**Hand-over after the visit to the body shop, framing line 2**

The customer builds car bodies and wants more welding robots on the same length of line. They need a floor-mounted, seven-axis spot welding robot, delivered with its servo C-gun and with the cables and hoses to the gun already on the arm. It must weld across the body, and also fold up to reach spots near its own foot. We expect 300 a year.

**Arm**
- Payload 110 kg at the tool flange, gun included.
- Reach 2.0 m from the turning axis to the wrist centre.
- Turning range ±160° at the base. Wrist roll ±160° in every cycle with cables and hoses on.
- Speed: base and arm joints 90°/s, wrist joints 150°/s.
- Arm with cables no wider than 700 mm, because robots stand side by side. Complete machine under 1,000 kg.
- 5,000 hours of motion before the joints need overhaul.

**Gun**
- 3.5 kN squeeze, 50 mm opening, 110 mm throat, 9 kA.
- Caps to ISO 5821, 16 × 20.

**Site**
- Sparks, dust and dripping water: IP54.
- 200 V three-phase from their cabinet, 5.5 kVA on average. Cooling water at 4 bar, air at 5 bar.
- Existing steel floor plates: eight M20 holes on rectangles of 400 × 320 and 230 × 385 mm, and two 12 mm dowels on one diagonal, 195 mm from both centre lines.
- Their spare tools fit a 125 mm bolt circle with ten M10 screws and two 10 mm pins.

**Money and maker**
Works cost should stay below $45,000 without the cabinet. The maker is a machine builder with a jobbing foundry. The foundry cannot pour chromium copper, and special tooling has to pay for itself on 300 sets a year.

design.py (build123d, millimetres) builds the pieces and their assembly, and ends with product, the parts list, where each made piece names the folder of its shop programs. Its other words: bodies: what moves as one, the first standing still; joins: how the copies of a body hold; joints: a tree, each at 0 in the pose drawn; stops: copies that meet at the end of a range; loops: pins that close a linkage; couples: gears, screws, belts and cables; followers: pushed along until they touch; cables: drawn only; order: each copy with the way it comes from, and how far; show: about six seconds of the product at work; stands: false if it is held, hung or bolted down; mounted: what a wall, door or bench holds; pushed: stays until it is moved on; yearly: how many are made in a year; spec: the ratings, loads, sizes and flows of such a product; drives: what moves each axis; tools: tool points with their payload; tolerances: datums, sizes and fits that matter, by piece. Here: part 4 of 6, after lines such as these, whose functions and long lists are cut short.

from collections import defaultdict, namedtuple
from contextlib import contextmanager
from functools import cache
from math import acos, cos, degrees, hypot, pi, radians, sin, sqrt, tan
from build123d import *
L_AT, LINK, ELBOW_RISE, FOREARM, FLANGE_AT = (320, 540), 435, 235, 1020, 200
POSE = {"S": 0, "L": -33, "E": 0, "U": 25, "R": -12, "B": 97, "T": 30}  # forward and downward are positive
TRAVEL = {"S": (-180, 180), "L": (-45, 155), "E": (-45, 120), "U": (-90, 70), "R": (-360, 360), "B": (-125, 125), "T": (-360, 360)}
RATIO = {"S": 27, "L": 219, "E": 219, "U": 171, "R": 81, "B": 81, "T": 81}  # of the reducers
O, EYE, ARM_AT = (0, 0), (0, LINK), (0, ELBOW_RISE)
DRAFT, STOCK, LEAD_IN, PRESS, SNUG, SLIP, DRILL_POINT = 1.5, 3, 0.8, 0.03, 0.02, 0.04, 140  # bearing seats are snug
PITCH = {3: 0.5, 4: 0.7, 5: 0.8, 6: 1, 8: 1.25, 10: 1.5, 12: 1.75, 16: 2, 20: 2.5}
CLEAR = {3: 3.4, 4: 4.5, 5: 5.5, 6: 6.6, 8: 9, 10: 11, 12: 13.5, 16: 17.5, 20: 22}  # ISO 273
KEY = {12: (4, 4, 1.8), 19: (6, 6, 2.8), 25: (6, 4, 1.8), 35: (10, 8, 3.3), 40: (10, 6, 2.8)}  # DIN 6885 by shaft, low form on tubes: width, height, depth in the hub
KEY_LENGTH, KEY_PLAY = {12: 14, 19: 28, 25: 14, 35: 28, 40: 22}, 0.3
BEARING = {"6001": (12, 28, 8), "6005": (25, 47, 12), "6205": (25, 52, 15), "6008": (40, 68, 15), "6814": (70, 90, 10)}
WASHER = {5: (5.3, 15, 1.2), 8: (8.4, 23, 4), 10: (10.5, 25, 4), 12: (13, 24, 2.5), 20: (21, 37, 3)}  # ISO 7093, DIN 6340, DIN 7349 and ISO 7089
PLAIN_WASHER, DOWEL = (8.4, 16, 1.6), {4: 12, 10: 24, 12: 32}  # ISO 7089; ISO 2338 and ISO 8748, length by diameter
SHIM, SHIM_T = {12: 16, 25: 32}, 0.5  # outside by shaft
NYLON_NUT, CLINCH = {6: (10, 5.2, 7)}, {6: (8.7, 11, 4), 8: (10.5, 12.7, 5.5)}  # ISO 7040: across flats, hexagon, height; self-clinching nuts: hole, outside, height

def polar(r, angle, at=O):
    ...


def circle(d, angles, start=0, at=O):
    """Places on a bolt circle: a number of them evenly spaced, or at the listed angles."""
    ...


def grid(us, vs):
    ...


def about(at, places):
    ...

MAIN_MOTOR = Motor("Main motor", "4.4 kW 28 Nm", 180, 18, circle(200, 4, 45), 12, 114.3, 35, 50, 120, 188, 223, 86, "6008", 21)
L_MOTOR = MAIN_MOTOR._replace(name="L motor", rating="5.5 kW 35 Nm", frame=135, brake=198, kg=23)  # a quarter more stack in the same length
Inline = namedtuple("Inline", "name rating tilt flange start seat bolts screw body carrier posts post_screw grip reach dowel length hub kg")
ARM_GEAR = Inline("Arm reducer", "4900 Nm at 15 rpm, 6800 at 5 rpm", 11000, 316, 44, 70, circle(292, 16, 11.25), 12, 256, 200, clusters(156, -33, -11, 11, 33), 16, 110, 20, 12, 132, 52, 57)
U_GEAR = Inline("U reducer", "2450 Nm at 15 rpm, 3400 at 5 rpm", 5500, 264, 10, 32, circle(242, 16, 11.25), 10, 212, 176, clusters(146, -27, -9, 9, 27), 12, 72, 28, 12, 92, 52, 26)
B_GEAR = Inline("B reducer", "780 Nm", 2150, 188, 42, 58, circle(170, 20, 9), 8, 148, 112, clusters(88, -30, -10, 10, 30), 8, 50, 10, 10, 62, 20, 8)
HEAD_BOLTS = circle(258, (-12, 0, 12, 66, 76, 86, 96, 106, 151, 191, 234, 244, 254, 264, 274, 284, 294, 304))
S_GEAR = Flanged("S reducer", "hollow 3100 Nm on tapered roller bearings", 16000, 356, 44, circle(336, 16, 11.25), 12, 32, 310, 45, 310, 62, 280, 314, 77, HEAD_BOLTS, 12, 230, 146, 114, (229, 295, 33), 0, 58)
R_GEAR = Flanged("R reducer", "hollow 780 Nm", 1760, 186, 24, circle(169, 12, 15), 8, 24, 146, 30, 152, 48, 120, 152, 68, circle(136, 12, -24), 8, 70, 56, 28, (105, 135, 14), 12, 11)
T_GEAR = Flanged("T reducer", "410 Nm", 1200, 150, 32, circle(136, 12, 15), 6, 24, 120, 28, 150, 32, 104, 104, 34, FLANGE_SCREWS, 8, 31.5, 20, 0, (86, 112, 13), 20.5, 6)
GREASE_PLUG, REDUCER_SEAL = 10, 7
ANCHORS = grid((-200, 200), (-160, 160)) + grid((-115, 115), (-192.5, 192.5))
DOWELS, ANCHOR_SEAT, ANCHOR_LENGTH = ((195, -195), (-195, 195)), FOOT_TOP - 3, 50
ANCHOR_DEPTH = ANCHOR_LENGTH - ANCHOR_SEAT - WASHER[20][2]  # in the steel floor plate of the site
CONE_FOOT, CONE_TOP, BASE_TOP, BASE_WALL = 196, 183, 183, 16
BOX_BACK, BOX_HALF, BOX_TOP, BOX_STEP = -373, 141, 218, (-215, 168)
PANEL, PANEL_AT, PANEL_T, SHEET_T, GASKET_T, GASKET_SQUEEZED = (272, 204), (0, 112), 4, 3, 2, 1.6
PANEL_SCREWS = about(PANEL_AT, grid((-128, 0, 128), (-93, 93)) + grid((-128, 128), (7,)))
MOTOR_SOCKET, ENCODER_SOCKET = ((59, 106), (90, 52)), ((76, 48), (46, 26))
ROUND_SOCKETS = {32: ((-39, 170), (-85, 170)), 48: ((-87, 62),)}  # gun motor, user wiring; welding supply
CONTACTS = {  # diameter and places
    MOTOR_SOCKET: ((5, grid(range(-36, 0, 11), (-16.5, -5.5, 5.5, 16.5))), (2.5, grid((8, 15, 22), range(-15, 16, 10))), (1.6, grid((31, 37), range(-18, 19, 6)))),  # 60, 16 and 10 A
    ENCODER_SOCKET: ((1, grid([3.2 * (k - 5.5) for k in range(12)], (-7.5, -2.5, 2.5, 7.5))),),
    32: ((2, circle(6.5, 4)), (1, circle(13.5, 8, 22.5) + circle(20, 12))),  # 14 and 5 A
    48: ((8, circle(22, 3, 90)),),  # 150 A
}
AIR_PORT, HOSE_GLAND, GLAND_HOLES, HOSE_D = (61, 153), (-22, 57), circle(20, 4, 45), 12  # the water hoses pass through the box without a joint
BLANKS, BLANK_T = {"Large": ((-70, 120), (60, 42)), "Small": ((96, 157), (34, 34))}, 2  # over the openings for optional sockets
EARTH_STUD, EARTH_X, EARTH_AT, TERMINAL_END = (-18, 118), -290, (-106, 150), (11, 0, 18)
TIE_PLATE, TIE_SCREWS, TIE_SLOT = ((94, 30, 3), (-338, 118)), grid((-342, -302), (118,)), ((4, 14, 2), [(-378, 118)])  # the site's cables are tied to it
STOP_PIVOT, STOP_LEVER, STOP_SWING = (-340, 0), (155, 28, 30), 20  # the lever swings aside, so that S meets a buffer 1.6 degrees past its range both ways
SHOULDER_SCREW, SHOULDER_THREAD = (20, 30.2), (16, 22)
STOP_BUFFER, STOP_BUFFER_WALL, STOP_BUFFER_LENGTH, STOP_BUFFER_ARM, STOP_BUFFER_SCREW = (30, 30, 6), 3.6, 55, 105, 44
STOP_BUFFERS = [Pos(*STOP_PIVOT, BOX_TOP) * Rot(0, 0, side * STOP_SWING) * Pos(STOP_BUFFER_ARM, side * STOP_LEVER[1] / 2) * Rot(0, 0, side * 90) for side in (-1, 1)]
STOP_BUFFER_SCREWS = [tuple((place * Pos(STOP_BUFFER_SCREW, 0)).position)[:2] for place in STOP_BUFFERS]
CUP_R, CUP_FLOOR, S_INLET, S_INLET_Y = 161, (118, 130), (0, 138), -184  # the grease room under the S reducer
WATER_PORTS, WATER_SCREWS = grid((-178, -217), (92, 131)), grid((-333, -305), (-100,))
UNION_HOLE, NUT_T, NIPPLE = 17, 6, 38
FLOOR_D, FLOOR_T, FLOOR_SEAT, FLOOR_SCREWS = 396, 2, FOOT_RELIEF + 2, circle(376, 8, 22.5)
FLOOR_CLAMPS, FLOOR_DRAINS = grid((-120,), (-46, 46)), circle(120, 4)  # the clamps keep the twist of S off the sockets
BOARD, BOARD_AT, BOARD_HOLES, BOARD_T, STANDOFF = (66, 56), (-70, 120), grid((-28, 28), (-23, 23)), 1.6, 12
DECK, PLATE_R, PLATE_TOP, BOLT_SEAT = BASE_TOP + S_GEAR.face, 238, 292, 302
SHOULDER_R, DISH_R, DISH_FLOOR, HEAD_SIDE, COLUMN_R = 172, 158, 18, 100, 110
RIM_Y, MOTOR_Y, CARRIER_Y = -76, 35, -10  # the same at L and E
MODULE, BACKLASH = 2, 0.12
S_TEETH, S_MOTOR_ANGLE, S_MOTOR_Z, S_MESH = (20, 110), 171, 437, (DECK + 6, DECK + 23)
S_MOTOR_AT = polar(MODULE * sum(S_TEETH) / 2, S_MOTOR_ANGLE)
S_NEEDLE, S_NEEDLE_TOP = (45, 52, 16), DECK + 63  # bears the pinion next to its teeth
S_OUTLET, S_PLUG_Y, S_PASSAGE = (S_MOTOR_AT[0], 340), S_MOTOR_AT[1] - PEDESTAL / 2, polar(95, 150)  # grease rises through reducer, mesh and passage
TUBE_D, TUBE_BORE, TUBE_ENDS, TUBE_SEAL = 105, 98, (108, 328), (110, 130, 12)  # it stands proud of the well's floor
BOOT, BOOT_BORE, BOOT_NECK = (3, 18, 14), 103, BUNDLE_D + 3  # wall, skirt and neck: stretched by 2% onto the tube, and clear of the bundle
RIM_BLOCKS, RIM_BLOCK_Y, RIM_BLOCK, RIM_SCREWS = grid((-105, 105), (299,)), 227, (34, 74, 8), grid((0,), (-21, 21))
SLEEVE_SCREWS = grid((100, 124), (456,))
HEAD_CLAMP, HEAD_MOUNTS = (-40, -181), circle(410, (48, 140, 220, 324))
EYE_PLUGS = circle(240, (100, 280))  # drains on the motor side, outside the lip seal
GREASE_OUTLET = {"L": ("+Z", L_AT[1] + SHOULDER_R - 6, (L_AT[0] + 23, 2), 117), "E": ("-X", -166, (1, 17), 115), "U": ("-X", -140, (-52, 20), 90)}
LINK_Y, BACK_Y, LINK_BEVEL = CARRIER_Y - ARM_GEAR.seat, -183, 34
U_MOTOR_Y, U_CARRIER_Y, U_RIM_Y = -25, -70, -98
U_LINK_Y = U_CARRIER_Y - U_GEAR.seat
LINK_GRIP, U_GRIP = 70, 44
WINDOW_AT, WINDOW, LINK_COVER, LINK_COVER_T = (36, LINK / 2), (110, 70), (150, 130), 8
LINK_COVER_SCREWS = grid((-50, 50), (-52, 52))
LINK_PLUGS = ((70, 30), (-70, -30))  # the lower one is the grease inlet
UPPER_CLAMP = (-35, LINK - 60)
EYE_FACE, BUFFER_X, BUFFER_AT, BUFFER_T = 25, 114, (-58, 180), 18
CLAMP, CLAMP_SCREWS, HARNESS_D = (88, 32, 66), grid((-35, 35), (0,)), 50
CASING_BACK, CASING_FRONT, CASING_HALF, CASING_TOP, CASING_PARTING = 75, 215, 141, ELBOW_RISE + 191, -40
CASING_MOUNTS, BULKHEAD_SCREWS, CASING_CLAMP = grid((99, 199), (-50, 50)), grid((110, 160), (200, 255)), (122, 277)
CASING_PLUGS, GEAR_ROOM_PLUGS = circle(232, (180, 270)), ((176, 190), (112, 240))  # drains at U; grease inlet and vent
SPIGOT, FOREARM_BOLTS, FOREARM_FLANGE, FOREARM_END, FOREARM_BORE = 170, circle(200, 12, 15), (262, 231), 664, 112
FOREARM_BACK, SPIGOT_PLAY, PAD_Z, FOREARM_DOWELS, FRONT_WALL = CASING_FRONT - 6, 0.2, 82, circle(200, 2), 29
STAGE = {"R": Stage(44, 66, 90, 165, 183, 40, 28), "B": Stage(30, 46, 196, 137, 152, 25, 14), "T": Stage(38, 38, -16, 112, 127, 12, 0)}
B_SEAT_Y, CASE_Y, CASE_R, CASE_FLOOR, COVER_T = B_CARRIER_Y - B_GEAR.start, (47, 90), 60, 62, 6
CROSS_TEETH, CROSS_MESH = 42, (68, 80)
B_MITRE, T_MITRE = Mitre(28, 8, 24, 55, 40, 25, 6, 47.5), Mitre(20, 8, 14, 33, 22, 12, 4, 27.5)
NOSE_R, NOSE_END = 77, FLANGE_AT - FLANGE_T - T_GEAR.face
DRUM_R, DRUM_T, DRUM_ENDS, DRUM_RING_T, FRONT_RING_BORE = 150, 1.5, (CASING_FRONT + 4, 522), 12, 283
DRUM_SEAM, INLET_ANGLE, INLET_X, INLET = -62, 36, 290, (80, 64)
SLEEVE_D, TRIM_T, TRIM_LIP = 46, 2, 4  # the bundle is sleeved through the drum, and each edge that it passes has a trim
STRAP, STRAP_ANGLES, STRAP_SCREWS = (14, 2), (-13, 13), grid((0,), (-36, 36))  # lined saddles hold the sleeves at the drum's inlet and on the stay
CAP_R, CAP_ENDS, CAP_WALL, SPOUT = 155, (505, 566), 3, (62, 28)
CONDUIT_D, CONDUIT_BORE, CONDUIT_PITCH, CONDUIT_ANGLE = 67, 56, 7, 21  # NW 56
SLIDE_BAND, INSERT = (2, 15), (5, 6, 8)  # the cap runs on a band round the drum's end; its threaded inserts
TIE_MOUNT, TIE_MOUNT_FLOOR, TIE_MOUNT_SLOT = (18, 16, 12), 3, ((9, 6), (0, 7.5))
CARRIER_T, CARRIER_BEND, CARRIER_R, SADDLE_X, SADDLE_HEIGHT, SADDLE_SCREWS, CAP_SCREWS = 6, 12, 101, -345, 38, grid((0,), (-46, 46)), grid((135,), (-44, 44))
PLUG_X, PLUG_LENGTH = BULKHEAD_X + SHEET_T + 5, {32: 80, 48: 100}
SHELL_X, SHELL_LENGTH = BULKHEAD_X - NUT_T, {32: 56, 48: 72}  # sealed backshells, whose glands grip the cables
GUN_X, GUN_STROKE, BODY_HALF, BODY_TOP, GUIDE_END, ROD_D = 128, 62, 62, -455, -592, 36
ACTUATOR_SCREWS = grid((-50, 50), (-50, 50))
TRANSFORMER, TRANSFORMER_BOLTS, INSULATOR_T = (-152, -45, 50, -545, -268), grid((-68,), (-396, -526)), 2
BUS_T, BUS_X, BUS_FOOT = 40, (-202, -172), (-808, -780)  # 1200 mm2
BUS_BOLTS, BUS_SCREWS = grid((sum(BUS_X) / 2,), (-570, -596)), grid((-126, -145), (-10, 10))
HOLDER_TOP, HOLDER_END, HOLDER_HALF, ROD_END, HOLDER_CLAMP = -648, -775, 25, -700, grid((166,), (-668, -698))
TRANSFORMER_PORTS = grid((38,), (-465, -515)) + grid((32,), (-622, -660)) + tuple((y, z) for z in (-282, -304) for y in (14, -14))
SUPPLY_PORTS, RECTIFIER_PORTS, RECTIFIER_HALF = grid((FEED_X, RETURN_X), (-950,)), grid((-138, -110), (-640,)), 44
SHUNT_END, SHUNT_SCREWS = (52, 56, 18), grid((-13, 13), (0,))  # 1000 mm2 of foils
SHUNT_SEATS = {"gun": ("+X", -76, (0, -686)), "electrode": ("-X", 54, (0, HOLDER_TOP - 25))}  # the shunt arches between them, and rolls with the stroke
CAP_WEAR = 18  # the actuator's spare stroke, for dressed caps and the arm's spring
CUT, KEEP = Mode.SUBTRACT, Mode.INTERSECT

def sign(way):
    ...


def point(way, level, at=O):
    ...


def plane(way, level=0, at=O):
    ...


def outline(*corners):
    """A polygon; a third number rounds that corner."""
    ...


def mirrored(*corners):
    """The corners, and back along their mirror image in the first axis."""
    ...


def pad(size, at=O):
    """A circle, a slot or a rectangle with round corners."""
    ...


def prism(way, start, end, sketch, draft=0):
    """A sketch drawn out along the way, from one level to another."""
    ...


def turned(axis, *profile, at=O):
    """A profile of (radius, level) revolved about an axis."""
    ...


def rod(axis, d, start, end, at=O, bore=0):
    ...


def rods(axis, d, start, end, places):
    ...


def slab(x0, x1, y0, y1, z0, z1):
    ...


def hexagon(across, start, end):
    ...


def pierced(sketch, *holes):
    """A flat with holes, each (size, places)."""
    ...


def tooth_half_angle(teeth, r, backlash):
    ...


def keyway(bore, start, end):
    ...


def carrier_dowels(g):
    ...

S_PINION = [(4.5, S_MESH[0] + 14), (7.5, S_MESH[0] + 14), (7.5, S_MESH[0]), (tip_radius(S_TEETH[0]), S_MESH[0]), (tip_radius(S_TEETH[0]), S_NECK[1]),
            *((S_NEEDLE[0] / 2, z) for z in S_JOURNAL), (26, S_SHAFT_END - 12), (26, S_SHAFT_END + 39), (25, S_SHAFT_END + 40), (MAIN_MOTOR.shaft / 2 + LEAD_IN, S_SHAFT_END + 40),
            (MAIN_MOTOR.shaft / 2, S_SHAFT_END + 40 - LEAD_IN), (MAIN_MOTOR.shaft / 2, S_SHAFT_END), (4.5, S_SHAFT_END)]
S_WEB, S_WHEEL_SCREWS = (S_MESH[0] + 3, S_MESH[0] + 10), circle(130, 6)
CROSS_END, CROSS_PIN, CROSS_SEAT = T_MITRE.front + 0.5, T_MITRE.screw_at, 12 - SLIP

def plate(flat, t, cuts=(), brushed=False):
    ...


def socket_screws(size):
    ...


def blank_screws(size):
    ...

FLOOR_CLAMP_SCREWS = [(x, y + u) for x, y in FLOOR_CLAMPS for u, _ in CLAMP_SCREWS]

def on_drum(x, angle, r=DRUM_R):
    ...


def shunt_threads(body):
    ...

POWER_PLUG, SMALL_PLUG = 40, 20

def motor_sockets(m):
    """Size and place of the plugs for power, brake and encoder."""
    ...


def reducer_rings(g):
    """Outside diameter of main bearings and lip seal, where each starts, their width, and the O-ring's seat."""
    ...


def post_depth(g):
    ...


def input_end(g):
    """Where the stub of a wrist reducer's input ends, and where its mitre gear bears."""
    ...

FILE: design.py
def make_mitre(g, bore, pinned=False):
    """A stock mitre gear; the apex of its cone is the origin."""
    back = g.back if pinned else g.back - SHIM_T
    cone, virtual = MODULE * g.teeth / sqrt(2), g.teeth * sqrt(2)
    spot = lambda along, up: ((along + up) / sqrt(2), (along - up) / sqrt(2))
    toe, deep = 1 - g.width / cone, 1.25 * MODULE
    flank = [polar(cone + up, 180 / virtual - tooth_half_angle(virtual, cone + up, 2 * BACKLASH)) for up in (-deep, -1, 0.6, MODULE + 0.4)]
    section = lambda k: Wire.make_polygon([Vector(spot(cone, u - cone)[0], v, spot(cone, u - cone)[1]) * k for u, v in mirrored(*flank)])
    gap = Solid.make_loft([section(toe - 0.05), section(1.05)], True)
    heel = spot(cone, -deep - 1)
    with BuildPart() as part:
        add(turned("Z", (bore / 2, g.front), (sqrt(2) * cone * toe - g.front, g.front), spot(cone * toe, MODULE * toe), spot(cone, MODULE), heel,
                   (g.hub / 2, heel[1]), (g.hub / 2, g.back - 1), (bore / 2 + 2.2, g.back - 1), (bore / 2 + 2.2, back), (bore / 2, back)))
        with PolarLocations(0, g.teeth, 180 / g.teeth):
            add(gap, mode=CUT)
        add(rod("X", 4, -g.hub, g.hub, (0, CROSS_PIN)) if pinned else keyway(bore, 0, g.back), mode=CUT)
        if bore == g.bore and not pinned:
            add(rod("X", g.screw, -g.hub, 0, (0, g.screw_at)), mode=CUT)
    return part.part


# ---------------------------------------------------------------- bought: connectors and harness fittings
def contacts(socket, start, end, play=0):
    return [pin for d, places in CONTACTS[socket] for pin in rods("Z", d + play, start, end, places)]


def make_square_socket(socket):
    w, h = size = socket[1]
    with BuildPart() as part:
        extrude(pierced(pad((w + 24, h + 12, 4)), (CLEAR[4], socket_screws(size))), 6)
        add([prism("+Z", 0, 28, pad((w + 4, h + 4, 5))), prism("-Z", 0, -22, pad((w - 1, h - 1, 3)))])
        add(prism("+Z", 14, 28, pad((w - 3, h - 3, 3))), mode=CUT)
        add(contacts(socket, 14, 24))
    return part.part


def make_round_socket(d, live=False):
    """An inlet has pins; a live outlet has its contacts sunk in the insulator, out of a finger's reach."""
    with BuildPart() as part:
        add([rod("Z", d, -24, 20), rod("Z", d + 10, 0, 5)])
        if live:
            add([rod("Z", d - 7, 8, 20, bore=d - 9), *contacts(d, 4, 20, 0.2)], mode=CUT)
        else:
            add(rod("Z", d - 7, 8, 20), mode=CUT)
            add(contacts(d, 8, 18))
    return part.part


def make_hose_gland():
    with BuildPart() as part:
        add([rod("Z", 48, -14, 0), hexagon(52, 0, 7), turned("Z", (0, 0), (23, 0), (23, 36, 5), (0, 36)), hexagon(50, 12, 28)])
        add(rods("Z", HOSE_D, -14, 36, GLAND_HOLES), mode=CUT)
    return part.part


def make_insert():
    m, d, length = INSERT
    with BuildPart() as part:
        add(rod("Z", d, -length, 0, bore=m))
    return part.part


def make_cable_plug(d):
    length = PLUG_LENGTH[d]
    with BuildPart() as part:
        add([rod("Z", d + 8, 0, 0.3 * length), rod("Z", d - 2, 0, length - 4), hexagon(d, 0.5 * length, 0.85 * length), rod("Z", d - 12, 0, length)])
        add(rod("Z", d, 0, 16), mode=CUT)
        add(contacts(d, 2, 16))
    return part.part


def make_backshell(d):
    length = SHELL_LENGTH[d]
    with BuildPart() as part:
        add([rod("Z", d + 6, 0, 20), hexagon(d + 2, 20, 0.5 * length), hexagon(d, 0.58 * length, 0.86 * length), turned("Z", (0, 0), (d / 2 - 2, 0), (d / 2 - 2, length, 5), (0, length))])
        add(rod("Z", d, 0, 17), mode=CUT)
    return part.part


def make_earth_terminal():
    x, _, z = TERMINAL_END
    with BuildPart() as part:
        extrude(pierced(pad((x + 10, 12, 6), (x / 2 - 1, 0)), (6.4, [O])), 1)
        add(rod("Z", 7, 0, z, (x, 0)))
    return part.part


def make_shunt_end():
    return plate(pierced(pad((*SHUNT_END[:2], 2)), (CLEAR[10], SHUNT_SCREWS)), SHUNT_END[2])


def make_union():
    with BuildPart() as part:
        add([rod("Z", 16, -26, 56), hexagon(22, 0, 9), hexagon(22, 24, 46)])
        Hole(4)
    return part.part

def make_water_elbow():
    """The tube leaves along +x."""
    with BuildPart() as part:
        add([rod("Z", 10, -7, 0), hexagon(16, 0, 7), turned("Z", (0, 7), (7, 7), (7, NIPPLE + 9, 6), (0, NIPPLE + 9))])
        add(turned("X", (0, 0), (6, 0), (6, 10), (9, 11), (9, NIPPLE, 2), (0, NIPPLE), at=(0, NIPPLE)))
        add([rod("Z", 6, -7, NIPPLE + 3), rod("X", 5, 0, NIPPLE, (0, NIPPLE))], mode=CUT)
    return part.part


def make_water_nipple():
    with BuildPart() as part:
        add([rod("Z", 10, -7, 0), hexagon(16, 0, 7), turned("Z", (0, 7), (7, 7), (7, 12), (10, 13), (10, NIPPLE, 3), (0, NIPPLE))])
        Hole(3)
    return part.part


def make_hose_clip():
    with BuildPart() as part:
        add([rod("Z", SPOUT[0] + 3, 0, 16, bore=SPOUT[0] + 0.08), rod("Y", 11, -14, 14, (SPOUT[0] / 2 + 6, 8))])
    return part.part


def make_inlet_grommet():
    """Lies in the drum's window, about +y."""
    (length, width), inner = INLET, DRUM_R - DRUM_T
    frame = lambda out, r: prism("+Y", 100, 200, pad((length + 2 * out, width + 2 * out, r), (INLET_X, 0)))
    with BuildPart() as part:
        add(rod("X", 2 * (DRUM_R + TRIM_T), *DRUM_ENDS, bore=2 * (inner - TRIM_T)) & frame(TRIM_LIP, 4))
        add([frame(-TRIM_T, 8), rod("X", 2 * DRUM_R, *DRUM_ENDS, bore=2 * inner) - frame(-0.2, 0)], mode=CUT)
    return part.part


def make_ring_trim():
    bore, t = FRONT_RING_BORE / 2, DRUM_RING_T
    with BuildPart() as part:
        revolve(Plane.XZ * outline((bore + TRIM_LIP, 0), (bore, 0), (bore, t), (bore + TRIM_LIP, t), (bore + TRIM_LIP, t + TRIM_T),
                                   (bore - TRIM_T, t + TRIM_T, 4), (bore - TRIM_T, -TRIM_T, 4), (bore + TRIM_LIP, -TRIM_T)), Axis.Z)
    return part.part


def make_slide_band():
    """Its round nose wraps the drum's front edge."""
    (t, width), outer, inner = SLIDE_BAND, DRUM_R + 0.2, DRUM_R - DRUM_T - 0.2
    with BuildPart() as part:
        revolve(Plane.XZ * outline((outer, 0), (DRUM_R + t, 0), (DRUM_R + t, width + 3, 2.5), (inner - t, width + 3, 2.5), (inner - t, width - TRIM_LIP, 1.5),
                                   (inner, width - TRIM_LIP), (inner, width), (outer, width)), Axis.Z)
    return part.part


def strap_bow(d, grow):
    """The arch of a saddle over a sleeve that lies along x on z = 0."""
    r = d / 2 + grow
    return prism("+X", -STRAP[0] / 2, STRAP[0] / 2, pad((2 * r, 2 * d + 2 * grow, r)))


def make_trunk_saddle():
    width, t = STRAP
    with BuildPart() as part:
        extrude(pierced(pad((width, 88, 3)), (CLEAR[5], STRAP_SCREWS)), t)
        add(strap_bow(HARNESS_D, t))
        add(strap_bow(HARNESS_D, 0), mode=CUT)
        split(bisect_by=Plane.XY)
    return part.part


def make_inlet_saddle():
    """Its feet lie on the drum, about +y."""
    width, t = STRAP
    with BuildPart() as part:
        add([rod("X", 2 * (DRUM_R + t), -width / 2, width / 2) & slab(-width, width, 100, 200, -42, 42), on_drum(0, 0) * strap_bow(SLEEVE_D, t)])
        add([on_drum(0, 0) * strap_bow(SLEEVE_D, 0), rod("X", 2 * DRUM_R, -width, width)], mode=CUT)
        with Locations(*(on_drum(0, a) for a in STRAP_ANGLES)):
            Cylinder(CLEAR[5] / 2, 8, mode=CUT)
    return part.part


def make_tie_mount():
    """The bundle lies on it along x; the tie passes through the slot, over the screw's head."""
    length, width, height = TIE_MOUNT
    with BuildPart() as part:
        extrude(pad((length, width, 3)), height)
        fillet(part.faces().sort_by(Axis.Z)[-1].edges(), 1)
        with Locations((0, 0, height)):
            CounterBoreHole(CLEAR[5] / 2, 5.5, height - TIE_MOUNT_FLOOR)
        add(prism("+Y", -width, width, pad(*TIE_MOUNT_SLOT)), mode=CUT)
    return part.part


def make_harness_clamp():  # its two halves are drawn as one
    w, t, h = CLAMP
    with BuildPart() as part:
        extrude(pierced(pad((w, t, 5)), (CLEAR[8], CLAMP_SCREWS)), h)
        add(rod("Y", HARNESS_D, -t, t, (0, h / 2)), mode=CUT)
    return part.part


def make_conduit_clamp():  # its two halves are drawn as one
    with BuildPart() as part:
        extrude(pierced(pad((36, 106, 6)), (CLEAR[6], SADDLE_SCREWS)), 11)
        add([rod("X", 2 * SADDLE_HEIGHT - 1, -22, 22, (0, SADDLE_HEIGHT)), slab(-16, 16, -34, 34, 0, SADDLE_HEIGHT)])
        add(rod("X", CONDUIT_D, -30, 30, (0, SADDLE_HEIGHT)), mode=CUT)
        for side in (-1, 1):  # the seam between the halves, and a step at each end
            add(slab(-30, 30, side * 36, side * 40, SADDLE_HEIGHT + 1, SADDLE_HEIGHT + 2.5), mode=CUT)
            add(rod("X", 2 * SADDLE_HEIGHT, side * 19, side * 22, (0, SADDLE_HEIGHT), CONDUIT_D + 4), mode=CUT)
    return part.part


def make_conduit(ribs, radius=0):
    """A corrugated run along z, straight or curving toward +x."""
    crest, root, bore = CONDUIT_D / 2, CONDUIT_D / 2 - 3.5, CONDUIT_BORE / 2
    rib = turned("Z", (root - 0.5, 1), (crest, 2), (crest, CONDUIT_PITCH - 2), (root - 0.5, CONDUIT_PITCH - 1))
    lead = CONDUIT_LEAD if radius else ribs
    with BuildPart() as part:
        add(rod("Z", 2 * root, 0, lead * CONDUIT_PITCH, bore=2 * bore))
        if radius:
            revolve(part.faces().sort_by(Axis.Z)[-1], Axis((radius, 0, lead * CONDUIT_PITCH), (0, 1, 0)), degrees((ribs - lead) * CONDUIT_PITCH / radius))
        add([along_conduit(k, radius) * rib for k in range(ribs)])
    return part.part


CONDUIT_LEAD = 7  # ribs that lie straight in a clamp


def along_conduit(rib, radius):
    if not radius or rib <= CONDUIT_LEAD:
        return Pos(0, 0, rib * CONDUIT_PITCH)
    return Pos(radius, 0, CONDUIT_LEAD * CONDUIT_PITCH) * Rot(0, degrees((rib - CONDUIT_LEAD) * CONDUIT_PITCH / radius), 0) * Pos(-radius, 0, 0)


# ---------------------------------------------------------------- bought: gun actuator and transformer
ACTUATOR_FOOT, ROD_TOP = 12, -300


def make_actuator():
    with BuildPart() as part:
        add(prism("+Z", BODY_TOP, BODY_TOP + ACTUATOR_FOOT, pierced(pad((122, 122, 12)), (CLEAR[8], ACTUATOR_SCREWS))))
        add(turned("Z", (0, BODY_TOP - 6), (28 - SLIP, BODY_TOP - 6), (28 - SLIP, BODY_TOP), (58, BODY_TOP), (58, -392), (55, -390), (55, -384), (63, -382), (63, -368), (61, -367), (63, -366),
                   (63, -346), (50, -334), (50, -306), (55, -304), (55, -256), (53, -254), (56, -252), (56, -192, 4), (0, -192)))
        add([slab(side * 40, side * 62, -20, 20, -252, -222) for side in (-1, 1)])
        add(rods("Z", 8, -346, -337, circle(114, 8, 22.5)))
        add(rods("Z", 12, -236, -190, circle(106, 4, 45)), mode=CUT)  # flutes for the screws of the encoder's cover
        add(rods("Z", 7, -236, -232, circle(103, 4, 45)))
        add([rod("Z", ROD_D + 0.04, BODY_TOP - 6, ROD_TOP), slab(-22.05, 22.05, -22.05, 22.05, ROD_TOP - 30 - GUN_STROKE - CAP_WEAR, ROD_TOP)], mode=CUT)
    return part.part


def make_actuator_rod():
    with BuildPart() as part:
        add([rod("Z", ROD_D - SLIP, ROD_END, ROD_TOP), slab(-22, 22, -22, 22, ROD_TOP - 30, ROD_TOP)])
        chamfer(part.faces().sort_by(Axis.Z)[0].edges(), 1)
    return part.part


GLAND_AT, SHUNT_THREADS, (_, SHUNT_X, SHUNT_AT) = (-118, 0), shunt_threads("gun"), SHUNT_SEATS["gun"]
THERMOSTAT_AT, LID_TOP = (-66, -8), TRANSFORMER[4] + 3  # the thermostat's socket
TERMINAL_Y, TRANSFORMER_THREADS = (-BUS_T / 2, -BUS_T / 2 - 20), TRANSFORMER_BOLTS + about((-57, 0), TRANSFORMER_BOLTS)


def make_transformer():
    back, front, half, low, top = TRANSFORMER
    middle = ((back + front) / 2, 0)
    with BuildPart() as part:
        add(prism("+Z", low, top, pad((front - back, 2 * half, 5), middle)))
        add(prism("+Z", top - 3, LID_TOP, pad((front - back + 4, 2 * half + 4, 6), middle)))  # lid
        add([prism("+Z", z, z + 1.5, pierced(pad((200, 200), middle), ((front - back - 3, 2 * half - 3, 4), [middle]))) for z in (-410, -478)], mode=CUT)
        add([rod("Z", 50, top, top + 44, GLAND_AT), Pos(*GLAND_AT) * hexagon(54, top + 3, top + 18), *rods("Z", 9, top, top + 9, about(middle, grid((-45, 45), (-42, 42))))])
        add(prism("+Z", -688, low, pad((56, 2 * RECTIFIER_HALF, 4), (back + 28, 0))))  # rectifier
        for side in (-1, 1):  # the seams of its diode stack, its terminal screws and its clamping screws
            face = side * RECTIFIER_HALF
            add([slab(back + 4, back + 52, face - side, face, z, z + 1.5) for z in (-568, -622)], mode=CUT)
            for z, d in ((-556, 11), (-608, 9)):
                add(rods("Y", d, face, face + 5 * side, grid((back + 16, back + 40), (z,))))
                add([plane("+Y", face + 4 * side, at) * hexagon(d / 2, -2, 2) for at in grid((back + 16, back + 40), (z,))], mode=CUT)
        add([slab(BUS_X[0], back, *TERMINAL_Y, -610, -440), prism("+X", back + 50, SHUNT_X, pad(SHUNT_END[1::-1], SHUNT_AT))])  # terminals
        add(rod("Y", 30, -40, -32, (back - 4, -335), 10))  # lifting eye
        add([*rods("Y", 12, half - 22, half, TRANSFORMER_THREADS), *rods("Y", 12, -half, 22 - half, TRANSFORMER_THREADS), *rods("Y", 10, *TERMINAL_Y, BUS_BOLTS),
             *rods("X", 10, back, back + 10, TRANSFORMER_PORTS), *rods("Y", 10, -RECTIFIER_HALF, 10 - RECTIFIER_HALF, RECTIFIER_PORTS),
             *rods("X", 10, SHUNT_X - 21, SHUNT_X, SHUNT_THREADS), rod("Z", SMALL_PLUG - 8, LID_TOP - 8, LID_TOP, THERMOSTAT_AT)], mode=CUT)
    return part.part


# ---------------------------------------------------------------- the links as they stand
BASE = Pos(0, 0, ANCHOR_DEPTH) * Rot(0, 0, 180)  # the site's floor plate is left out, so z is 0 at the tips of the anchors
SWIVEL = BASE * Rot(0, 0, POSE["S"])
LOWER = SWIVEL * Pos(point("+Y", 0, L_AT)) * Rot(0, POSE["L"], 0)
UPPER = LOWER * Pos(0, 0, LINK) * Rot(0, POSE["E"], 0)
ARM = UPPER * Pos(0, 0, LINK) * Rot(0, POSE["U"], 0)
FORE = ARM * Pos(0, 0, ELBOW_RISE)
WRIST = FORE * Pos(FOREARM, 0, 0) * Rot(POSE["R"], 0, 0)
BEND = WRIST * Rot(0, POSE["B"], 0)
GUN = BEND * Pos(FLANGE_AT, 0, 0) * Rot(POSE["T"], 0, 0) * Rot(0, -90, 0)
FRAME = {"base": BASE, "head": SWIVEL, "lower link": LOWER, "upper link": UPPER, "arm": ARM, "wrist": WRIST, "bend": BEND, "gun": GUN, "electrode": GUN}
PLACES, BODIES, SOCKETS = defaultdict(list), defaultdict(list, base=[]), {}
PIECES, JOINS, JOINTS, COUPLES, LOOPS, CABLES, ORDER = {}, [], [], [], [], [], [[]]
BLUE, BLACK, STEEL, DARK, ZINC, RUBBER, PLASTIC = "#1f55e6 paint", "black paint", "steel", "blackened steel", "zinc steel", "black rubber", "black plastic"
PAINTED, BUTTON, HEX = "Painted screw", "Button screw", "Hex bolt"  # the arm is painted with its joint screws in
CHARCOAL, GREY, SKY, WHITE, GREEN, LAMINATE = "#2b2d31 plastic", "#9b9ea8 plastic", "#3f9bf0 plastic", "white plastic", "green plastic", "#a8442a plastic"


def xyz(v):
    return [round(c, 6) + 0 for c in v]


def on(frame, way, level=0, at=O, turn=0):
    return frame * Location(plane(way, level, at)) * Rot(0, 0, turn)


def each(frame, way, level, places):
    return [on(frame, way, level, at) for at in places]


def toward(frame, way="+Z"):
    return xyz(on(frame, way).z_axis.direction)


def copy_of(name, body, place):
    PLACES[name].append(place)
    BODIES[body].append(f"{name}-{len(PLACES[name])}")
    return BODIES[body][-1]


def step(copies, way, travel):
    ORDER[-1].append({"put": copies, "from": way, "travel": travel} if ORDER[-1] else {"put": copies})


def put(name, body, *places, way="+Z", travel=60, **joins):
    """Fits copies of a piece; each comes from that way of its own frame. joins: kind=the copy that it is joined to."""
    lots = defaultdict(list)
    for place in places:
        copy = copy_of(name, body, place)
        lots[tuple(toward(place, way))].append(copy)
        JOINS.extend([copy, other, kind] for kind, other in joins.items())
    for direction, copies in lots.items():
        step(copies, direction, travel)
    return copy


@contextmanager
def group(name, frame, way, travel):
    """What is put together on the bench, and then fitted as one."""
    ORDER.append([])
    yield
    steps = ORDER.pop()
    ORDER[-1] += [{"group": name, "steps": steps}, {"put": ["@" + name], "from": toward(frame, way), "travel": travel}]


def made(material, finish, *names):
    PIECES.update({name: {"folder": name.lower().replace(" ", "_"), "material": material, "finish": finish} for name in names})


def bought(name, what, finish=STEEL, **more):
    PIECES[name] = {"bought": what, "finish": finish, **{word: value for word, value in more.items() if value}}
    return name


def threads(d, start, end, places=(O,), way="+Z", male=False):
    return [{"male": male, "d": d, "pitch": PITCH.get(d, 1.5), "from": xyz(point(way, start, at)), "to": xyz(point(way, end, at))} for at in places]


def screws(body, places, m, length, kind="Screw", washer=False, under=None):
    """under: the frame of a tube along x, beside which the screws are brought in sideways."""
    def bring(name, places, travel):
        if not under:
            return put(name, body, *places, travel=travel)
        for place in places:
            _, y, z = (under.inverse() * place).position
            ORDER[-1].append({"put": [copy_of(name, body, place)], "path": [xyz(place.z_axis.direction * (length + 2)), xyz((under * Pos(0, 2 * y, 2 * z)).position - under.position)]})

    if washer:
        what = {5: "large washer ISO 7093 for M5", 8: "heavy washer DIN 6340 for M8", 10: "heavy washer DIN 7349 for M10"}.get(m, f"ISO7089 M{m}")
        bring(bought(f"Washer M{m}", what, ZINC), places, length + 60)
        places = [place * Pos(0, 0, WASHER[m][2]) for place in places]
    standard, finish = {"Screw": ("ISO4762", DARK), PAINTED: ("ISO4762", BLUE), BUTTON: ("ISO7380", DARK), HEX: ("ISO4017", DARK)}[kind]
    return bring(bought(f"{kind} M{m}x{length}", f"{standard} M{m}x{length}", finish), places, length + 2)


def grease_plugs(body, places):
    put(screw_plug(GREASE_PLUG, BLUE, "steel"), body, *places, travel=30)


def screw_plug(m, finish, material):
    return bought(f"Screw plug M{m}", f"{material} screw plug M{m} with sealing ring", finish, material=material, threads=threads(m, 0, -8, male=True))


def bearing(size, place, outer, inner, way="+Z", travel=30):
    """A ball bearing; outer and inner are the bodies of its rings."""
    what = f"sealed ball bearing {size}" if BEARING[size][0] > 25 else f"BEARING {size}"
    rings = [copy_of(bought(f"Bearing {size} {ring} ring", what), body, place) for ring, body in (("outer", outer), ("inner", inner))]
    step(rings, toward(place, way), travel)
    return rings


def seat(rings, housing, shaft):
    JOINS.extend([[rings[0], housing, "press"], [rings[1], shaft, "press"]])


def shaft_seal(name, size, body, place, housing):
    put(bought(name, "radial shaft seal {} x {} x {}".format(*size), RUBBER, material="rubber NBR"), body, place, travel=90, press=housing)


def circlip(body, place, d):
    put(bought(f"Circlip {d}", f"circlip DIN 471 for shaft {d}", DARK, material="spring steel", flexible=True), body, place, way="-Z", snap=f"{body}-1")


def shim(body, place, d):
    """Picked at assembly, in steps of 0.1."""
    put(bought(f"Shim {d}", f"shim ring {d} x {SHIM[d]} x {SHIM_T}"), body, place)


def parallel_key(body, place, d, shaft, length=0):
    size = "{}x{}x{}".format(*KEY[d][:2], length or KEY_LENGTH[d])
    put(bought(f"Key {size}", f"parallel key DIN 6885 A {size}"), body, place, way="+X", travel=10, press=shaft)


def dowels(body, places, d, hub, finish=STEEL):
    """Each has its middle at its place."""
    length = DOWEL[d]
    return put(bought(f"Pin {d}x{length}", f"ISO2338 {d}x{length}", finish), body, *(place * Pos(0, 0, -length / 2) for place in places), travel=length + 4, press=hub)


def cross_pins(body, places, d, length, hub):
    put(bought(f"Coiled pin {d}x{length}", f"coiled spring pin ISO 8748 {d}x{length}", DARK, material="spring steel"), body, *places, travel=length + 4, press=hub)


def carrier_pins(body, places, d, link):
    """Heavy coiled pins, half in the link and half in a reducer's carrier. The pilot centres the carrier; as its screws draw it home,
    the pins give by the tenth that the two hole patterns may differ, and then bear shear without play."""
    cross_pins(body, [place * Pos(0, 0, -DOWEL[d] / 2) for place in places], d, DOWEL[d], link)


def hinge(name, parent, body, place, **more):
    JOINTS.append({"name": name, "type": "hinge", "on": parent, "moves": body, "at": xyz(place.position), "axis": toward(place), **more})


def main_axis(axis, parent, body, place):
    # The wrist axes are geared through one another: while one of them runs alone, the brakes hold the other six where they stand.
    braked = {"after": {other: 0 for other in POSE if other != axis}} if axis in STAGE else {}
    hinge(axis, parent, body, place, range=[end - POSE[axis] for end in TRAVEL[axis]], **braked)


def couple(follows, drive, ratio, *between, **more):
    COUPLES.append({"follows": follows, "drive": drive, "ratio": ratio, "between": between, **more})


def motor(axis, m, body, place, plugs, phase=0):
    """A servo motor whose plugs and key point at those angles."""
    what, case, width = f"AC servo motor 200 V {m.rating}, wound for 4500 rpm, with shaft seal, 24 V brake and absolute encoder", place * Rot(0, 0, plugs), BEARING[m.bearing][2]
    shares = {"frame": (BLACK, 270), "stator": ("copper", 280), "brake": (STEEL, 110), "end cover": (BLACK, 70), "encoder": (PLASTIC, 20)}  # grams a kilogram
    shells = [{"male": False, "d": d - 8, "pitch": PITCH.get(d - 8, 1.5), "from": xyz(at.position), "to": xyz((at * Pos(0, 0, -8)).position)} for d, at in motor_sockets(m)]
    sockets = {"end cover": shells[:2], "encoder": shells[2:]}
    parts = [copy_of(bought(f"{m.name} {part}", what, finish, grams=m.kg * share, threads=sockets.get(part)), body, case) for part, (finish, share) in shares.items()]
    parts += [copy_of(bought(f"{m.name} bearing", what, grams=m.kg * 10), body, case * Pos(0, 0, z)) for z in (2, m.frame - width - 3)]
    rotor = bought(f"{m.name} rotor", what, grams=m.kg * 230, threads=threads(8, -m.nose, 24 - m.nose))
    parts.append(copy_of(rotor, f"{axis} rotor", place * Rot(0, 0, phase)))
    step(parts, toward(place), 60)
    hinge(f"{axis} rotor", body, f"{axis} rotor", place * Pos(0, 0, 2 + width / 2))
    SOCKETS[axis] = [(d, case * socket) for d, socket in motor_sockets(m)]
    return [parts[1], parts[-1]]


def connect(axis, body, *turns):
    """Plugs a motor in; SOCKETS then holds where each lead leaves its plug, along z."""
    for k, ((d, socket), turn) in enumerate(zip(SOCKETS[axis], turns)):
        name = bought(f"Elbow plug {d}", f"keyed circular elbow plug, shell {d}", BLACK, material="aluminium", threads=threads(d - 8, 0, -6, male=True))
        put(name, body, socket * Rot(0, 0, turn), travel=8)
        SOCKETS[axis][k] = on(socket * Rot(0, 0, turn), "+X", 1.5 * d, (0, 1.1 * d))


def reducer(axis, g, case, carrier, drive, travel=90):
    """A cycloidal reducer; case, carrier and drive are each a body and a place."""
    what, (_, bearings, _, seal, (_, groove)), inline = f"cycloidal reducer {g.rating}, tilting moment {g.tilt} Nm, ratio {RATIO[axis]}", reducer_rings(g), isinstance(g, Inline)
    case_threads = threads(g.screw, g.seat, g.start, g.bolts) if g in (ARM_GEAR, U_GEAR) else []
    if g in (R_GEAR, T_GEAR):
        case_threads = threads(6, g.flange / 2, g.flange / 2 - 10, [(0, g.port)], "+X")
    post_threads = [] if inline else threads(g.post_screw, g.face, g.face - post_depth(g), g.posts)
    lip = on(case[1], "+Z", seal) if inline else on(case[1], "-Z", seal + REDUCER_SEAL)  # its open side faces the grease
    parts = [copy_of(bought(f"{g.name} case", what, BLUE, grams=g.kg * (280 if g is S_GEAR else 390), threads=case_threads), *case),
             copy_of(bought(f"{g.name} carrier", what, STEEL if inline else BLUE, grams=g.kg * 530, threads=post_threads), *carrier),
             copy_of(bought(f"{g.name} input", what, threads=input_threads(g)), *drive),
             *(copy_of(bought(f"{g.name} main bearing", what), case[0], case[1] * Pos(0, 0, z)) for z in bearings),
             copy_of(bought(f"{g.name} lip seal", what, RUBBER, material="rubber NBR"), case[0], lip),
             copy_of(bought(f"{g.name} O-ring", what, RUBBER, material="rubber NBR"), case[0], case[1] * Pos(0, 0, groove))]
    step(parts, toward(case[1]), travel)
    if g in (R_GEAR, T_GEAR):
        set_screws(case[0], [on(case[1], "+X", g.flange / 2 - 0.5, (0, g.port))], 6)
    couple(drive[0], axis, -RATIO[axis] if inline else RATIO[axis], parts[2], parts[0 if inline else 1], unit=True)
    return parts[2]


def input_threads(g):
    if g is S_GEAR:
        return threads(6, S_WEB[0] - BASE_TOP, S_WEB[0] - BASE_TOP - 12, S_WHEEL_SCREWS)
    return threads(5, input_end(g)[0], input_end(g)[0] + 11) if g in (B_GEAR, T_GEAR) else []


def inline_motor(axis, g, body, at, level, plugs):
    """A main motor on the joint's own axis; its shaft goes into the reducer's input gear."""
    by = motor(axis, L_MOTOR if axis == "L" else MAIN_MOTOR, body, on(FRAME[body], "+Y", level, at), plugs)
    screws(body, each(FRAME[body], "+Y", level + MAIN_MOTOR.flange, about(at, MAIN_MOTOR.bolts)), 12, 35)
    screws(f"{axis} rotor", [on(FRAME[body], "-Y", level - MOTOR_Y + CARRIER_Y - g.length + 10, at)], 8, g.length - 2)
    return by


def inline_reducer(axis, g, body, link, at, level, case):
    place = on(FRAME[body], "-Y", level, at)
    carrier_pins(body, each(place, "+Z", 0, carrier_dowels(g)), g.dowel, link)
    reducer(axis, g, case, (body, place), (f"{axis} rotor", place))
    screws(body, each(place, "+Z", g.grip, g.posts), g.post_screw, g.grip + g.reach)
    way, rim, port, _ = GREASE_OUTLET[axis]
    set_screws(body, [on(FRAME[body], way, rim - 2.5 * sign(way), port)], GREASE_PLUG)  # set in sealant


def harness_clamps(body, place):
    for tier in (0, 1):
        put("Harness clamp", body, place * Pos(0, 0, tier * CLAMP[2]))
    screws(body, each(place, "+Z", 2 * CLAMP[2], CLAMP_SCREWS), 8, 140)


def lock_nuts(body, places, d, wall):
    name = bought(f"Lock nut M{d}", f"bulkhead lock nut M{d}", "brass", material="brass", threads=threads(d, 0, NUT_T))
    put(name, body, *(on(place, "-Z", -wall) for place in places), travel=26)


def poles(socket):
    return " + ".join(f"{len(places)} x {d} mm" for d, places in CONTACTS[socket])


def round_sockets(body, places, d, wall=SHEET_T, live=False):
    name, insert = ("outlet", "finger-safe female contacts") if live else ("socket", "pins")
    put(bought(f"Round {name} {d}", f"keyed circular bulkhead socket M{d} with {insert} {poles(d)}", ZINC, material="aluminium", threads=threads(d, 20, -24, male=True)), body, *places, travel=30)
    lock_nuts(body, places, d, wall)


def unions(body, places, wall=SHEET_T):
    put(bought("Hose union", "bulkhead union for 12 mm hose", "brass", material="brass", threads=threads(16, 0, -26, male=True)), body, *places, travel=30)
    lock_nuts(body, places, 16, wall)


def mitre(name, g, bore, fixing, **more):
    return bought(name, f"hardened mitre gear m{MODULE} z{g.teeth}, bore {bore}, {fixing}", material="steel", **more)


def keyed_mitre(name, g, body, place, key_place, shaft):
    """A key takes the torque, a shim sets the mesh, and a set screw, tightened on the bench, keeps the gear against it."""
    shim(body, on(place, "-Z", g.back), g.bore)
    parallel_key(body, key_place, g.bore, shaft)
    thread = threads(g.screw, -g.hub / 2, -g.bore / 2, [(0, g.screw_at)], "+X")
    gear = put(mitre(name, g, g.bore, "keyway and tapped hole", threads=thread), body, place, way="-Z")
    set_screws(body, [on(place, "-X", -g.bore / 2 - g.screw, (0, g.screw_at))], g.screw)
    return gear


def set_screws(body, places, m):
    put(bought(f"Set screw M{m}", f"ISO4026 M{m}x{m}", DARK), body, *places, travel=m + 4)


def nylon_nuts(body, places, m):
    put(bought(f"Nylon nut M{m}", f"ISO7040 M{m}", ZINC), body, *places, travel=15)


def tie_mounts(body):
    mount = bought("Tie mount", "screw-on cable tie mount M5 for ties 8 wide", "aluminium", material="aluminium")
    put(mount, body, *LOOP_MOUNTS[body])
    screw = bought("Mount screw with locking patch", "ISO7380 M5x12", DARK)  # the patch is of nylon, which does the cap no harm
    put(screw, body, *(place * Pos(0, 0, TIE_MOUNT_FLOOR) for place in LOOP_MOUNTS[body]), travel=25)


def clinch_nuts(body, saddle, sheet):
    put(bought("Clinch nut M6", "CLINCH M6", ZINC), body, *each(saddle, "-Z", -CARRIER_T, SADDLE_SCREWS), travel=5, press=sheet)


def shunt_end(body, place):
    put(bought("Shunt end", "press-welded end of a laminated shunt, 1000 mm2", "copper", material="copper"), body, place)
    screws(body, each(place, "+Z", SHUNT_END[2], SHUNT_SCREWS), 10, 40, washer=True)


# Bearing rings, keys and pins that are listed as pressed grip by their tolerances, and are drawn at or near their nominal sizes
# Joint screws are class 12.9; all screws that turn, and all on wrist and gun, are set in thread locker
# Motor flanges, carriers, the forearm's spigot, the panel's blanks and the wrist's covers and cartridges are bedded in liquid gasket
made("ductile iron", BLUE, "Base", "Turning head", "Lower link", "Upper link", "Wrist body", "Bend housing")
made("aluminium A356", BLUE, "Elbow casing", "Forearm")  # all A356 is treated to T6, for which no step is listed
made("aluminium 6061-T6", BLUE, "Bend cover")
made("aluminium 5052-H32", BLUE, "Gear cover", "Link cover")
made("case-hardening steel 16MnCr5", STEEL, "S pinion", "S centre gear", "Cross gear", *(f"{axis} {gear}" for axis in STAGE for gear in ("pinion", "wheel")))
made("steel C45", STEEL, "Bearing cartridge", "R shaft", "B shaft")
made("hardened shaft steel", STEEL, "T shaft")
made("steel C45", DARK, "Tool flange")
made("mild steel S235", DARK, "Cable tube", "Rim block")
made("steel DC01", BLUE, "Connector panel", "Base floor", "Water bracket")
made("steel DC01", BLACK, "Sleeve guard", "Bulkhead", "Hose guard")
made("mild steel S235", BLACK, "Conduit carrier", "Conduit tail", "Trunk stay", "Front drum ring")
made("structural steel S355", BLACK, "Bracket top", "Bracket web", "Bracket foot", "Yoke plate", "Hanger", "Hanger rib")
made("steel DC01", ZINC, "Dowel keeper", "Large blank", "Small blank")
made("aluminium 5052-H32", "aluminium", "Rating plate")
made("steel DC01", "yellow zinc steel", "Tie plate")
made("wear steel 450 HB", BLUE, "Stop lever")
made("structural steel S355", BLUE, "Stop buffer")
made("aluminium 5052-H32", BLACK, "Drum top", "Drum bottom", "Rear drum ring")
made("PC-ABS V0", PLASTIC, "Inlet hood", "Drum cap")
made("aluminium A356", BLACK, "Wrist guide")
made("rubber NBR", RUBBER, "Panel gasket")
made("FR4", GREEN, "Battery board")
made("aluminium A356", "aluminium", "Gun body")
made("brass CC754S", "bronze", "Fixed arm", "Moving holder")  # the foundry pours no chromium copper; both are water-cooled and over 1500 mm2
made("copper", "copper", "Electrode shank", "Electrode adapter", "Bus bar")
made("copper CuCrZr", "copper", "Electrode elbow")  # age-hardened after bending, for which no step is listed: its tail bears 125 MPa
made("phenolic laminate", LAMINATE, "Arm insulator", "Transformer insulator")

main_axis("S", "base", "head", on(BASE, "+Z", BASE_TOP))
main_axis("L", "head", "lower link", on(LOWER, "+Y", LINK_Y))
main_axis("E", "lower link", "upper link", on(UPPER, "+Y", LINK_Y))
main_axis("U", "upper link", "arm", on(ARM, "+Y", U_LINK_Y))
main_axis("R", "arm", "wrist", on(FORE, "+X", FOREARM_END))
main_axis("B", "wrist", "bend", on(BEND, "+Y", B_SEAT_Y))
main_axis("T", "bend", "gun", on(BEND, "+X", NOSE_END))
MOTORS = {}

# ---------------------------------------------------------------- assembly: base and connector panel
base = put("Base", "base", BASE)
bought("Harness clamp", "split hose clamp 50 mm, polyamide", PLASTIC, material="PA6")
BACK = on(BASE, "-X", BOX_BACK - GASKET_SQUEEZED, turn=180)
EARTH_TERMINAL = bought("Earth terminal", "angled ring terminal M6", ZINC, material="copper")
EARTHS = [on(BASE, "-X", EARTH_X, EARTH_AT, 90), on(BACK, "-Z", 0, EARTH_STUD, 90)]
put(EARTH_TERMINAL, "base", EARTHS[0], travel=100)
screws("base", [EARTHS[0] * Pos(0, 0, 1)], 6, 10, BUTTON)
put("Panel gasket", "base", BACK * Pos(0, 0, -GASKET_SQUEEZED))

with group("connector panel", BACK, "+Z", 60):
    panel = put("Connector panel", "base", BACK)
    put(bought("Standoff", f"STANDOFF M3x{STANDOFF}"), "base", *each(BACK, "-Z", PANEL_T, about(BOARD_AT, BOARD_HOLES)), way="-Z", press=panel)
    for which, (at, size) in BLANKS.items():
        put(f"{which} blank", "base", on(BACK, "+Z", PANEL_T, at))
        screws("base", each(BACK, "+Z", PANEL_T + BLANK_T, about(at, blank_screws(size))), 4, 6, BUTTON)
    for name, (at, size) in (("Motor socket", MOTOR_SOCKET), ("Encoder socket", ENCODER_SOCKET)):
        put(bought(name, f"heavy-duty rectangular socket {size[0]} x {size[1]} with pins {poles((at, size))}", "aluminium", material="PA6"), "base", on(BACK, "+Z", PANEL_T, at))
        screws("base", each(BACK, "+Z", PANEL_T + 6, about(at, socket_screws(size))), 4, 10)
    for d, places in ROUND_SOCKETS.items():
        round_sockets("base", each(BACK, "+Z", PANEL_T, places), d, PANEL_T)
    unions("base", [on(BACK, "+Z", PANEL_T, AIR_PORT)], PANEL_T)
    gland = on(BACK, "+Z", PANEL_T, HOSE_GLAND)
    put(bought("Hose gland", "gland M48 with a seal for four 12 mm hoses", "nickel", material="brass", grams=260, threads=threads(48, 0, -14, male=True)), "base", gland, travel=30)
    lock_nuts("base", [gland], 48, PANEL_T)
    put(bought("Earth stud", "STUD M6x12", ZINC), "base", on(BACK, "-Z", PANEL_T, EARTH_STUD), way="-Z", press=panel)
    put(EARTH_TERMINAL, "base", EARTHS[1])
    nylon_nuts("base", [EARTHS[1] * Pos(0, 0, 1)], 6)
    put("Battery board", "base", on(BACK, "-Z", PANEL_T - STANDOFF, BOARD_AT))
    screws("base", each(BACK, "-Z", PANEL_T - STANDOFF - BOARD_T, about(BOARD_AT, BOARD_HOLES)), 3, 6)
screws("base", each(BACK, "+Z", PANEL_T, PANEL_SCREWS), 6, 16)
with group("water ports", BASE, "+Z", 40):
    put("Water bracket", "base", on(BASE, "+Z", BOX_TOP, turn=180))
    unions("base", each(BASE, "-X", BOX_BACK - 2 * SHEET_T, WATER_PORTS))
put("Tie plate", "base", on(BASE, "+Z", BOX_TOP))
screws("base", each(BASE, "+Z", BOX_TOP + SHEET_T, WATER_SCREWS + TIE_SCREWS), 6, 16)
pivot = on(BASE, "+Z", BOX_TOP, STOP_PIVOT)
lever = put("Stop lever", "stop lever", pivot * Pos(0, 0, SLIP))
what = "shoulder screw ISO 7379 20 x 30, M16"
put(bought("Shoulder screw", what, DARK, material="steel", threads=threads(SHOULDER_THREAD[0], 0, -SHOULDER_THREAD[1], male=True)), "base", pivot)
put("Stop buffer", "base", *(BASE * place for place in STOP_BUFFERS))
put(bought("Plain washer M8", "ISO7089 M8", ZINC), "base", *each(BASE, "+Z", BOX_TOP + STOP_BUFFER[1], STOP_BUFFER_SCREWS))
screws("base", each(BASE, "+Z", BOX_TOP + STOP_BUFFER[1] + PLAIN_WASHER[2], STOP_BUFFER_SCREWS), 8, 45)
hinge("stop lever", "base", "stop lever", pivot * Pos(0, 0, STOP_LEVER[2] / 2), range=[-STOP_SWING, STOP_SWING])

# ---------------------------------------------------------------- assembly: S axis
S_PHASE = S_MOTOR_ANGLE + 180 / S_TEETH[1]
shaft_seal("Tube seal", TUBE_SEAL, "base", on(BASE, "+Z", CUP_FLOOR[0]), base)
reducer("S", S_GEAR, ("base", on(BASE, "+Z", BASE_TOP)), ("head", on(SWIVEL, "+Z", BASE_TOP)), ("S input", on(SWIVEL, "+Z", BASE_TOP, turn=S_PHASE)))
screws("base", each(BASE, "+Z", BASE_TOP + S_GEAR.grip, S_GEAR.bolts), 12, 50, PAINTED)
hinge("S input", "head", "S input", on(SWIVEL, "+Z", BASE_TOP + 25))
wheel = put("S centre gear", "S input", on(SWIVEL, "+Z", turn=S_PHASE))
screws("S input", each(SWIVEL * Rot(0, 0, S_PHASE), "+Z", S_WEB[1], S_WHEEL_SCREWS), 6, 16)
with group("turning head", SWIVEL, "+Z", 180):
    head = put("Turning head", "head", SWIVEL)
    put(bought("Pinion bearing", "drawn cup needle bearing HK4516"), "head", on(SWIVEL, "+Z", S_NEEDLE_TOP - S_NEEDLE[2], S_MOTOR_AT), travel=140, press=head)
    grease_plugs("head", [on(SWIVEL, "-Y", S_PLUG_Y, S_OUTLET)])
grease_plugs("base", [on(BASE, "-Y", S_INLET_Y, S_INLET)])
screws("head", each(SWIVEL, "+Z", BOLT_SEAT, HEAD_BOLTS), 12, 60, PAINTED)
tube = put("Cable tube", "head", SWIVEL, way="-Z", travel=340, press=head)  # the base is still on its assembly stand
put(bought("Tube grommet", f"open grommet for a bore of {TUBE_BORE}", RUBBER, material="rubber NBR"), "head", on(SWIVEL, "-Z", TUBE_ENDS[0]), travel=25, press=tube)
boot = copy_of(bought("Tube boot", f"reducing boot {TUBE_D} to {BOOT_NECK}", RUBBER, material="rubber CR"), "head", on(SWIVEL, "+Z", TUBE_ENDS[1]))
ORDER[-1].append({"put": [boot], "path": [xyz(Vector(toward(SWIVEL, way)) * far) for way, far in (("+Z", 19), ("+X", 40), ("+Y", 8), ("+Z", 200))]})
JOINS.append([boot, tube, "press"])
with group("base floor", BASE, "-Z", 100):
    floor_plate = put("Base floor", "base", on(BASE, "-Z", FLOOR_SEAT))
    nut = bought("Clinch nut M8", "self-clinching nut M8", ZINC, material="steel", threads=threads(8, -0.9, CLINCH[8][2]))
    put(nut, "base", *each(BASE, "-Z", FLOOR_SEAT - FLOOR_T, FLOOR_CLAMP_SCREWS), travel=5, press=floor_plate)
    put("Harness clamp", "base", *(on(BASE, "+Z", FLOOR_SEAT, at, 90) for at in FLOOR_CLAMPS))
    screws("base", each(BASE, "+Z", FLOOR_SEAT + CLAMP[2], FLOOR_CLAMP_SCREWS), 8, 75)  # a ratchet reaches them through the box, with the robot on its anchors
screws("base", each(BASE, "-Z", FLOOR_SEAT - FLOOR_T, FLOOR_SCREWS), 6, 10, BUTTON)
screws("base", each(BASE, "+Z", ANCHOR_SEAT, ANCHORS), 20, ANCHOR_LENGTH, washer=True, under=BASE * Pos(BOX_BACK / 2, 0, 0) * Rot(0, -90, 0))
with group("S motor", SWIVEL, "+Z", 190):
    MOTORS["S"] = motor("S", MAIN_MOTOR, "head", on(SWIVEL, "+Z", S_MOTOR_Z, S_MOTOR_AT), 180, S_MOTOR_ANGLE)
    pinion = put("S pinion", "S rotor", on(SWIVEL, "+Z", 0, S_MOTOR_AT, S_MOTOR_ANGLE), way="-Z")
    screws("S rotor", [on(SWIVEL, "-Z", S_PINION[0][1], S_MOTOR_AT)], 8, 120)
couple("S rotor", "S input", -S_TEETH[1] / S_TEETH[0], pinion, wheel)
screws("head", each(SWIVEL, "+Z", S_MOTOR_Z + MAIN_MOTOR.flange, about(S_MOTOR_AT, MAIN_MOTOR.bolts)), 12, 35)
connect("S", "head", 270, 270, 180)
for way in ("+Y", "-Y"):
    put("Rim block", "head", *each(SWIVEL, way, sign(way) * RIM_BLOCK_Y, RIM_BLOCKS))
    screws("head", each(SWIVEL, way, sign(way) * (RIM_BLOCK_Y + RIM_BLOCK[2]), [p for at in RIM_BLOCKS for p in about(at, RIM_SCREWS)]), 8, 25)
put("Sleeve guard", "head", on(SWIVEL, "+Y", HEAD_SIDE, turn=180))
screws("head", each(SWIVEL, "+Y", HEAD_SIDE + SHEET_T, SLEEVE_SCREWS), 6, 16)
harness_clamps("head", on(SWIVEL, "+Z", PLATE_TOP - 1, HEAD_CLAMP, 90))

# ---------------------------------------------------------------- assembly: L, E and U axes
inline_reducer("L", ARM_GEAR, "head", head, L_AT, CARRIER_Y, ("lower link", on(LOWER, "-Y", CARRIER_Y, turn=-22.5)))
grease_plugs("head", each(SWIVEL, "+Y", DISH_FLOOR, about(L_AT, EYE_PLUGS)))
MOTORS["L"] = inline_motor("L", ARM_GEAR, "head", L_AT, MOTOR_Y, 90)
connect("L", "head", 0, 0, 0)
put("Lower link", "lower link", LOWER, way="-Y", travel=90)
screws("lower link", each(LOWER, "-Y", LINK_Y - LINK_GRIP, ARM_GEAR.bolts), 12, 90, PAINTED)
with group("upper link", UPPER, "+Y", 130):
    link = put("Upper link", "upper link", UPPER)
    inline_reducer("E", ARM_GEAR, "upper link", link, O, CARRIER_Y, ("lower link", on(LOWER, "-Y", CARRIER_Y, EYE)))
    grease_plugs("upper link", each(UPPER, "+Y", EYE_FACE, EYE_PLUGS) + each(UPPER, "-Y", BACK_Y, about(EYE, LINK_PLUGS)))
    MOTORS["E"] = inline_motor("E", ARM_GEAR, "upper link", O, MOTOR_Y, 270)
    connect("E", "upper link", 180, 180, 180)
    buffer = bought("Buffer", "rubber buffer 36 x 18 with M8 stud", BLUE, material="rubber", threads=threads(8, 0, -12, male=True))
    put(buffer, "upper link", on(UPPER, "+X", BUFFER_X, BUFFER_AT), travel=15)
screws("lower link", each(LOWER, "-Y", LINK_Y - LINK_GRIP, about(EYE, ARM_GEAR.bolts)), 12, 90, PAINTED)
grease_plugs("lower link", each(LOWER, "-Y", BACK_Y, LINK_PLUGS + about(EYE, LINK_PLUGS)))
put("Link cover", "lower link", on(LOWER, "-Y", BACK_Y, WINDOW_AT))
screws("lower link", each(LOWER, "-Y", BACK_Y - LINK_COVER_T, about(WINDOW_AT, LINK_COVER_SCREWS)), 8, 20)
harness_clamps("lower link", on(LOWER, "-Y", BACK_Y - LINK_COVER_T, WINDOW_AT))
with group("elbow casing", ARM, "+Y", 130):
    casing = put("Elbow casing", "arm", ARM)
    inline_reducer("U", U_GEAR, "arm", casing, O, U_CARRIER_Y, ("upper link", on(UPPER, "-Y", U_CARRIER_Y, EYE, -22.5)))
    grease_plugs("arm", each(ARM, "+Y", U_MOTOR_Y - 5, CASING_PLUGS) + each(ARM, "-Y", -CASING_HALF, GEAR_ROOM_PLUGS))
    MOTORS["U"] = inline_motor("U", U_GEAR, "arm", O, U_MOTOR_Y, 180)
    connect("U", "arm", 0, 0, 0)
screws("upper link", each(UPPER, "-Y", U_LINK_Y - U_GRIP, about(EYE, U_GEAR.bolts)), 10, 60, PAINTED)
harness_clamps("upper link", on(UPPER, "-Y", BACK_Y, UPPER_CLAMP))
harness_clamps("arm", on(ARM, "-Y", -CASING_HALF, CASING_CLAMP))

# ---------------------------------------------------------------- assembly: forearm and the three shafts
# Each wheel has a tooth on +y; a pinion is turned so that its teeth fall into the gaps.
T_PHASE, CROSS_PHASE = 180 / T_MITRE.teeth, 180 / CROSS_TEETH
LINE = {"R": on(FORE, "+X"), "B": on(FORE, "+X", turn=POSE["R"]), "T": on(FORE, "+X", turn=POSE["R"] + T_PHASE)}
WHEEL_PHASE = {"R": 0, "B": POSE["R"], "T": POSE["R"] + T_PHASE}
WHEEL_BODY = {"R": "R shaft", "B": "B wheel", "T": "T wheel"}
dowels("arm", each(FORE, "+X", CASING_FRONT, FOREARM_DOWELS), 10, casing)
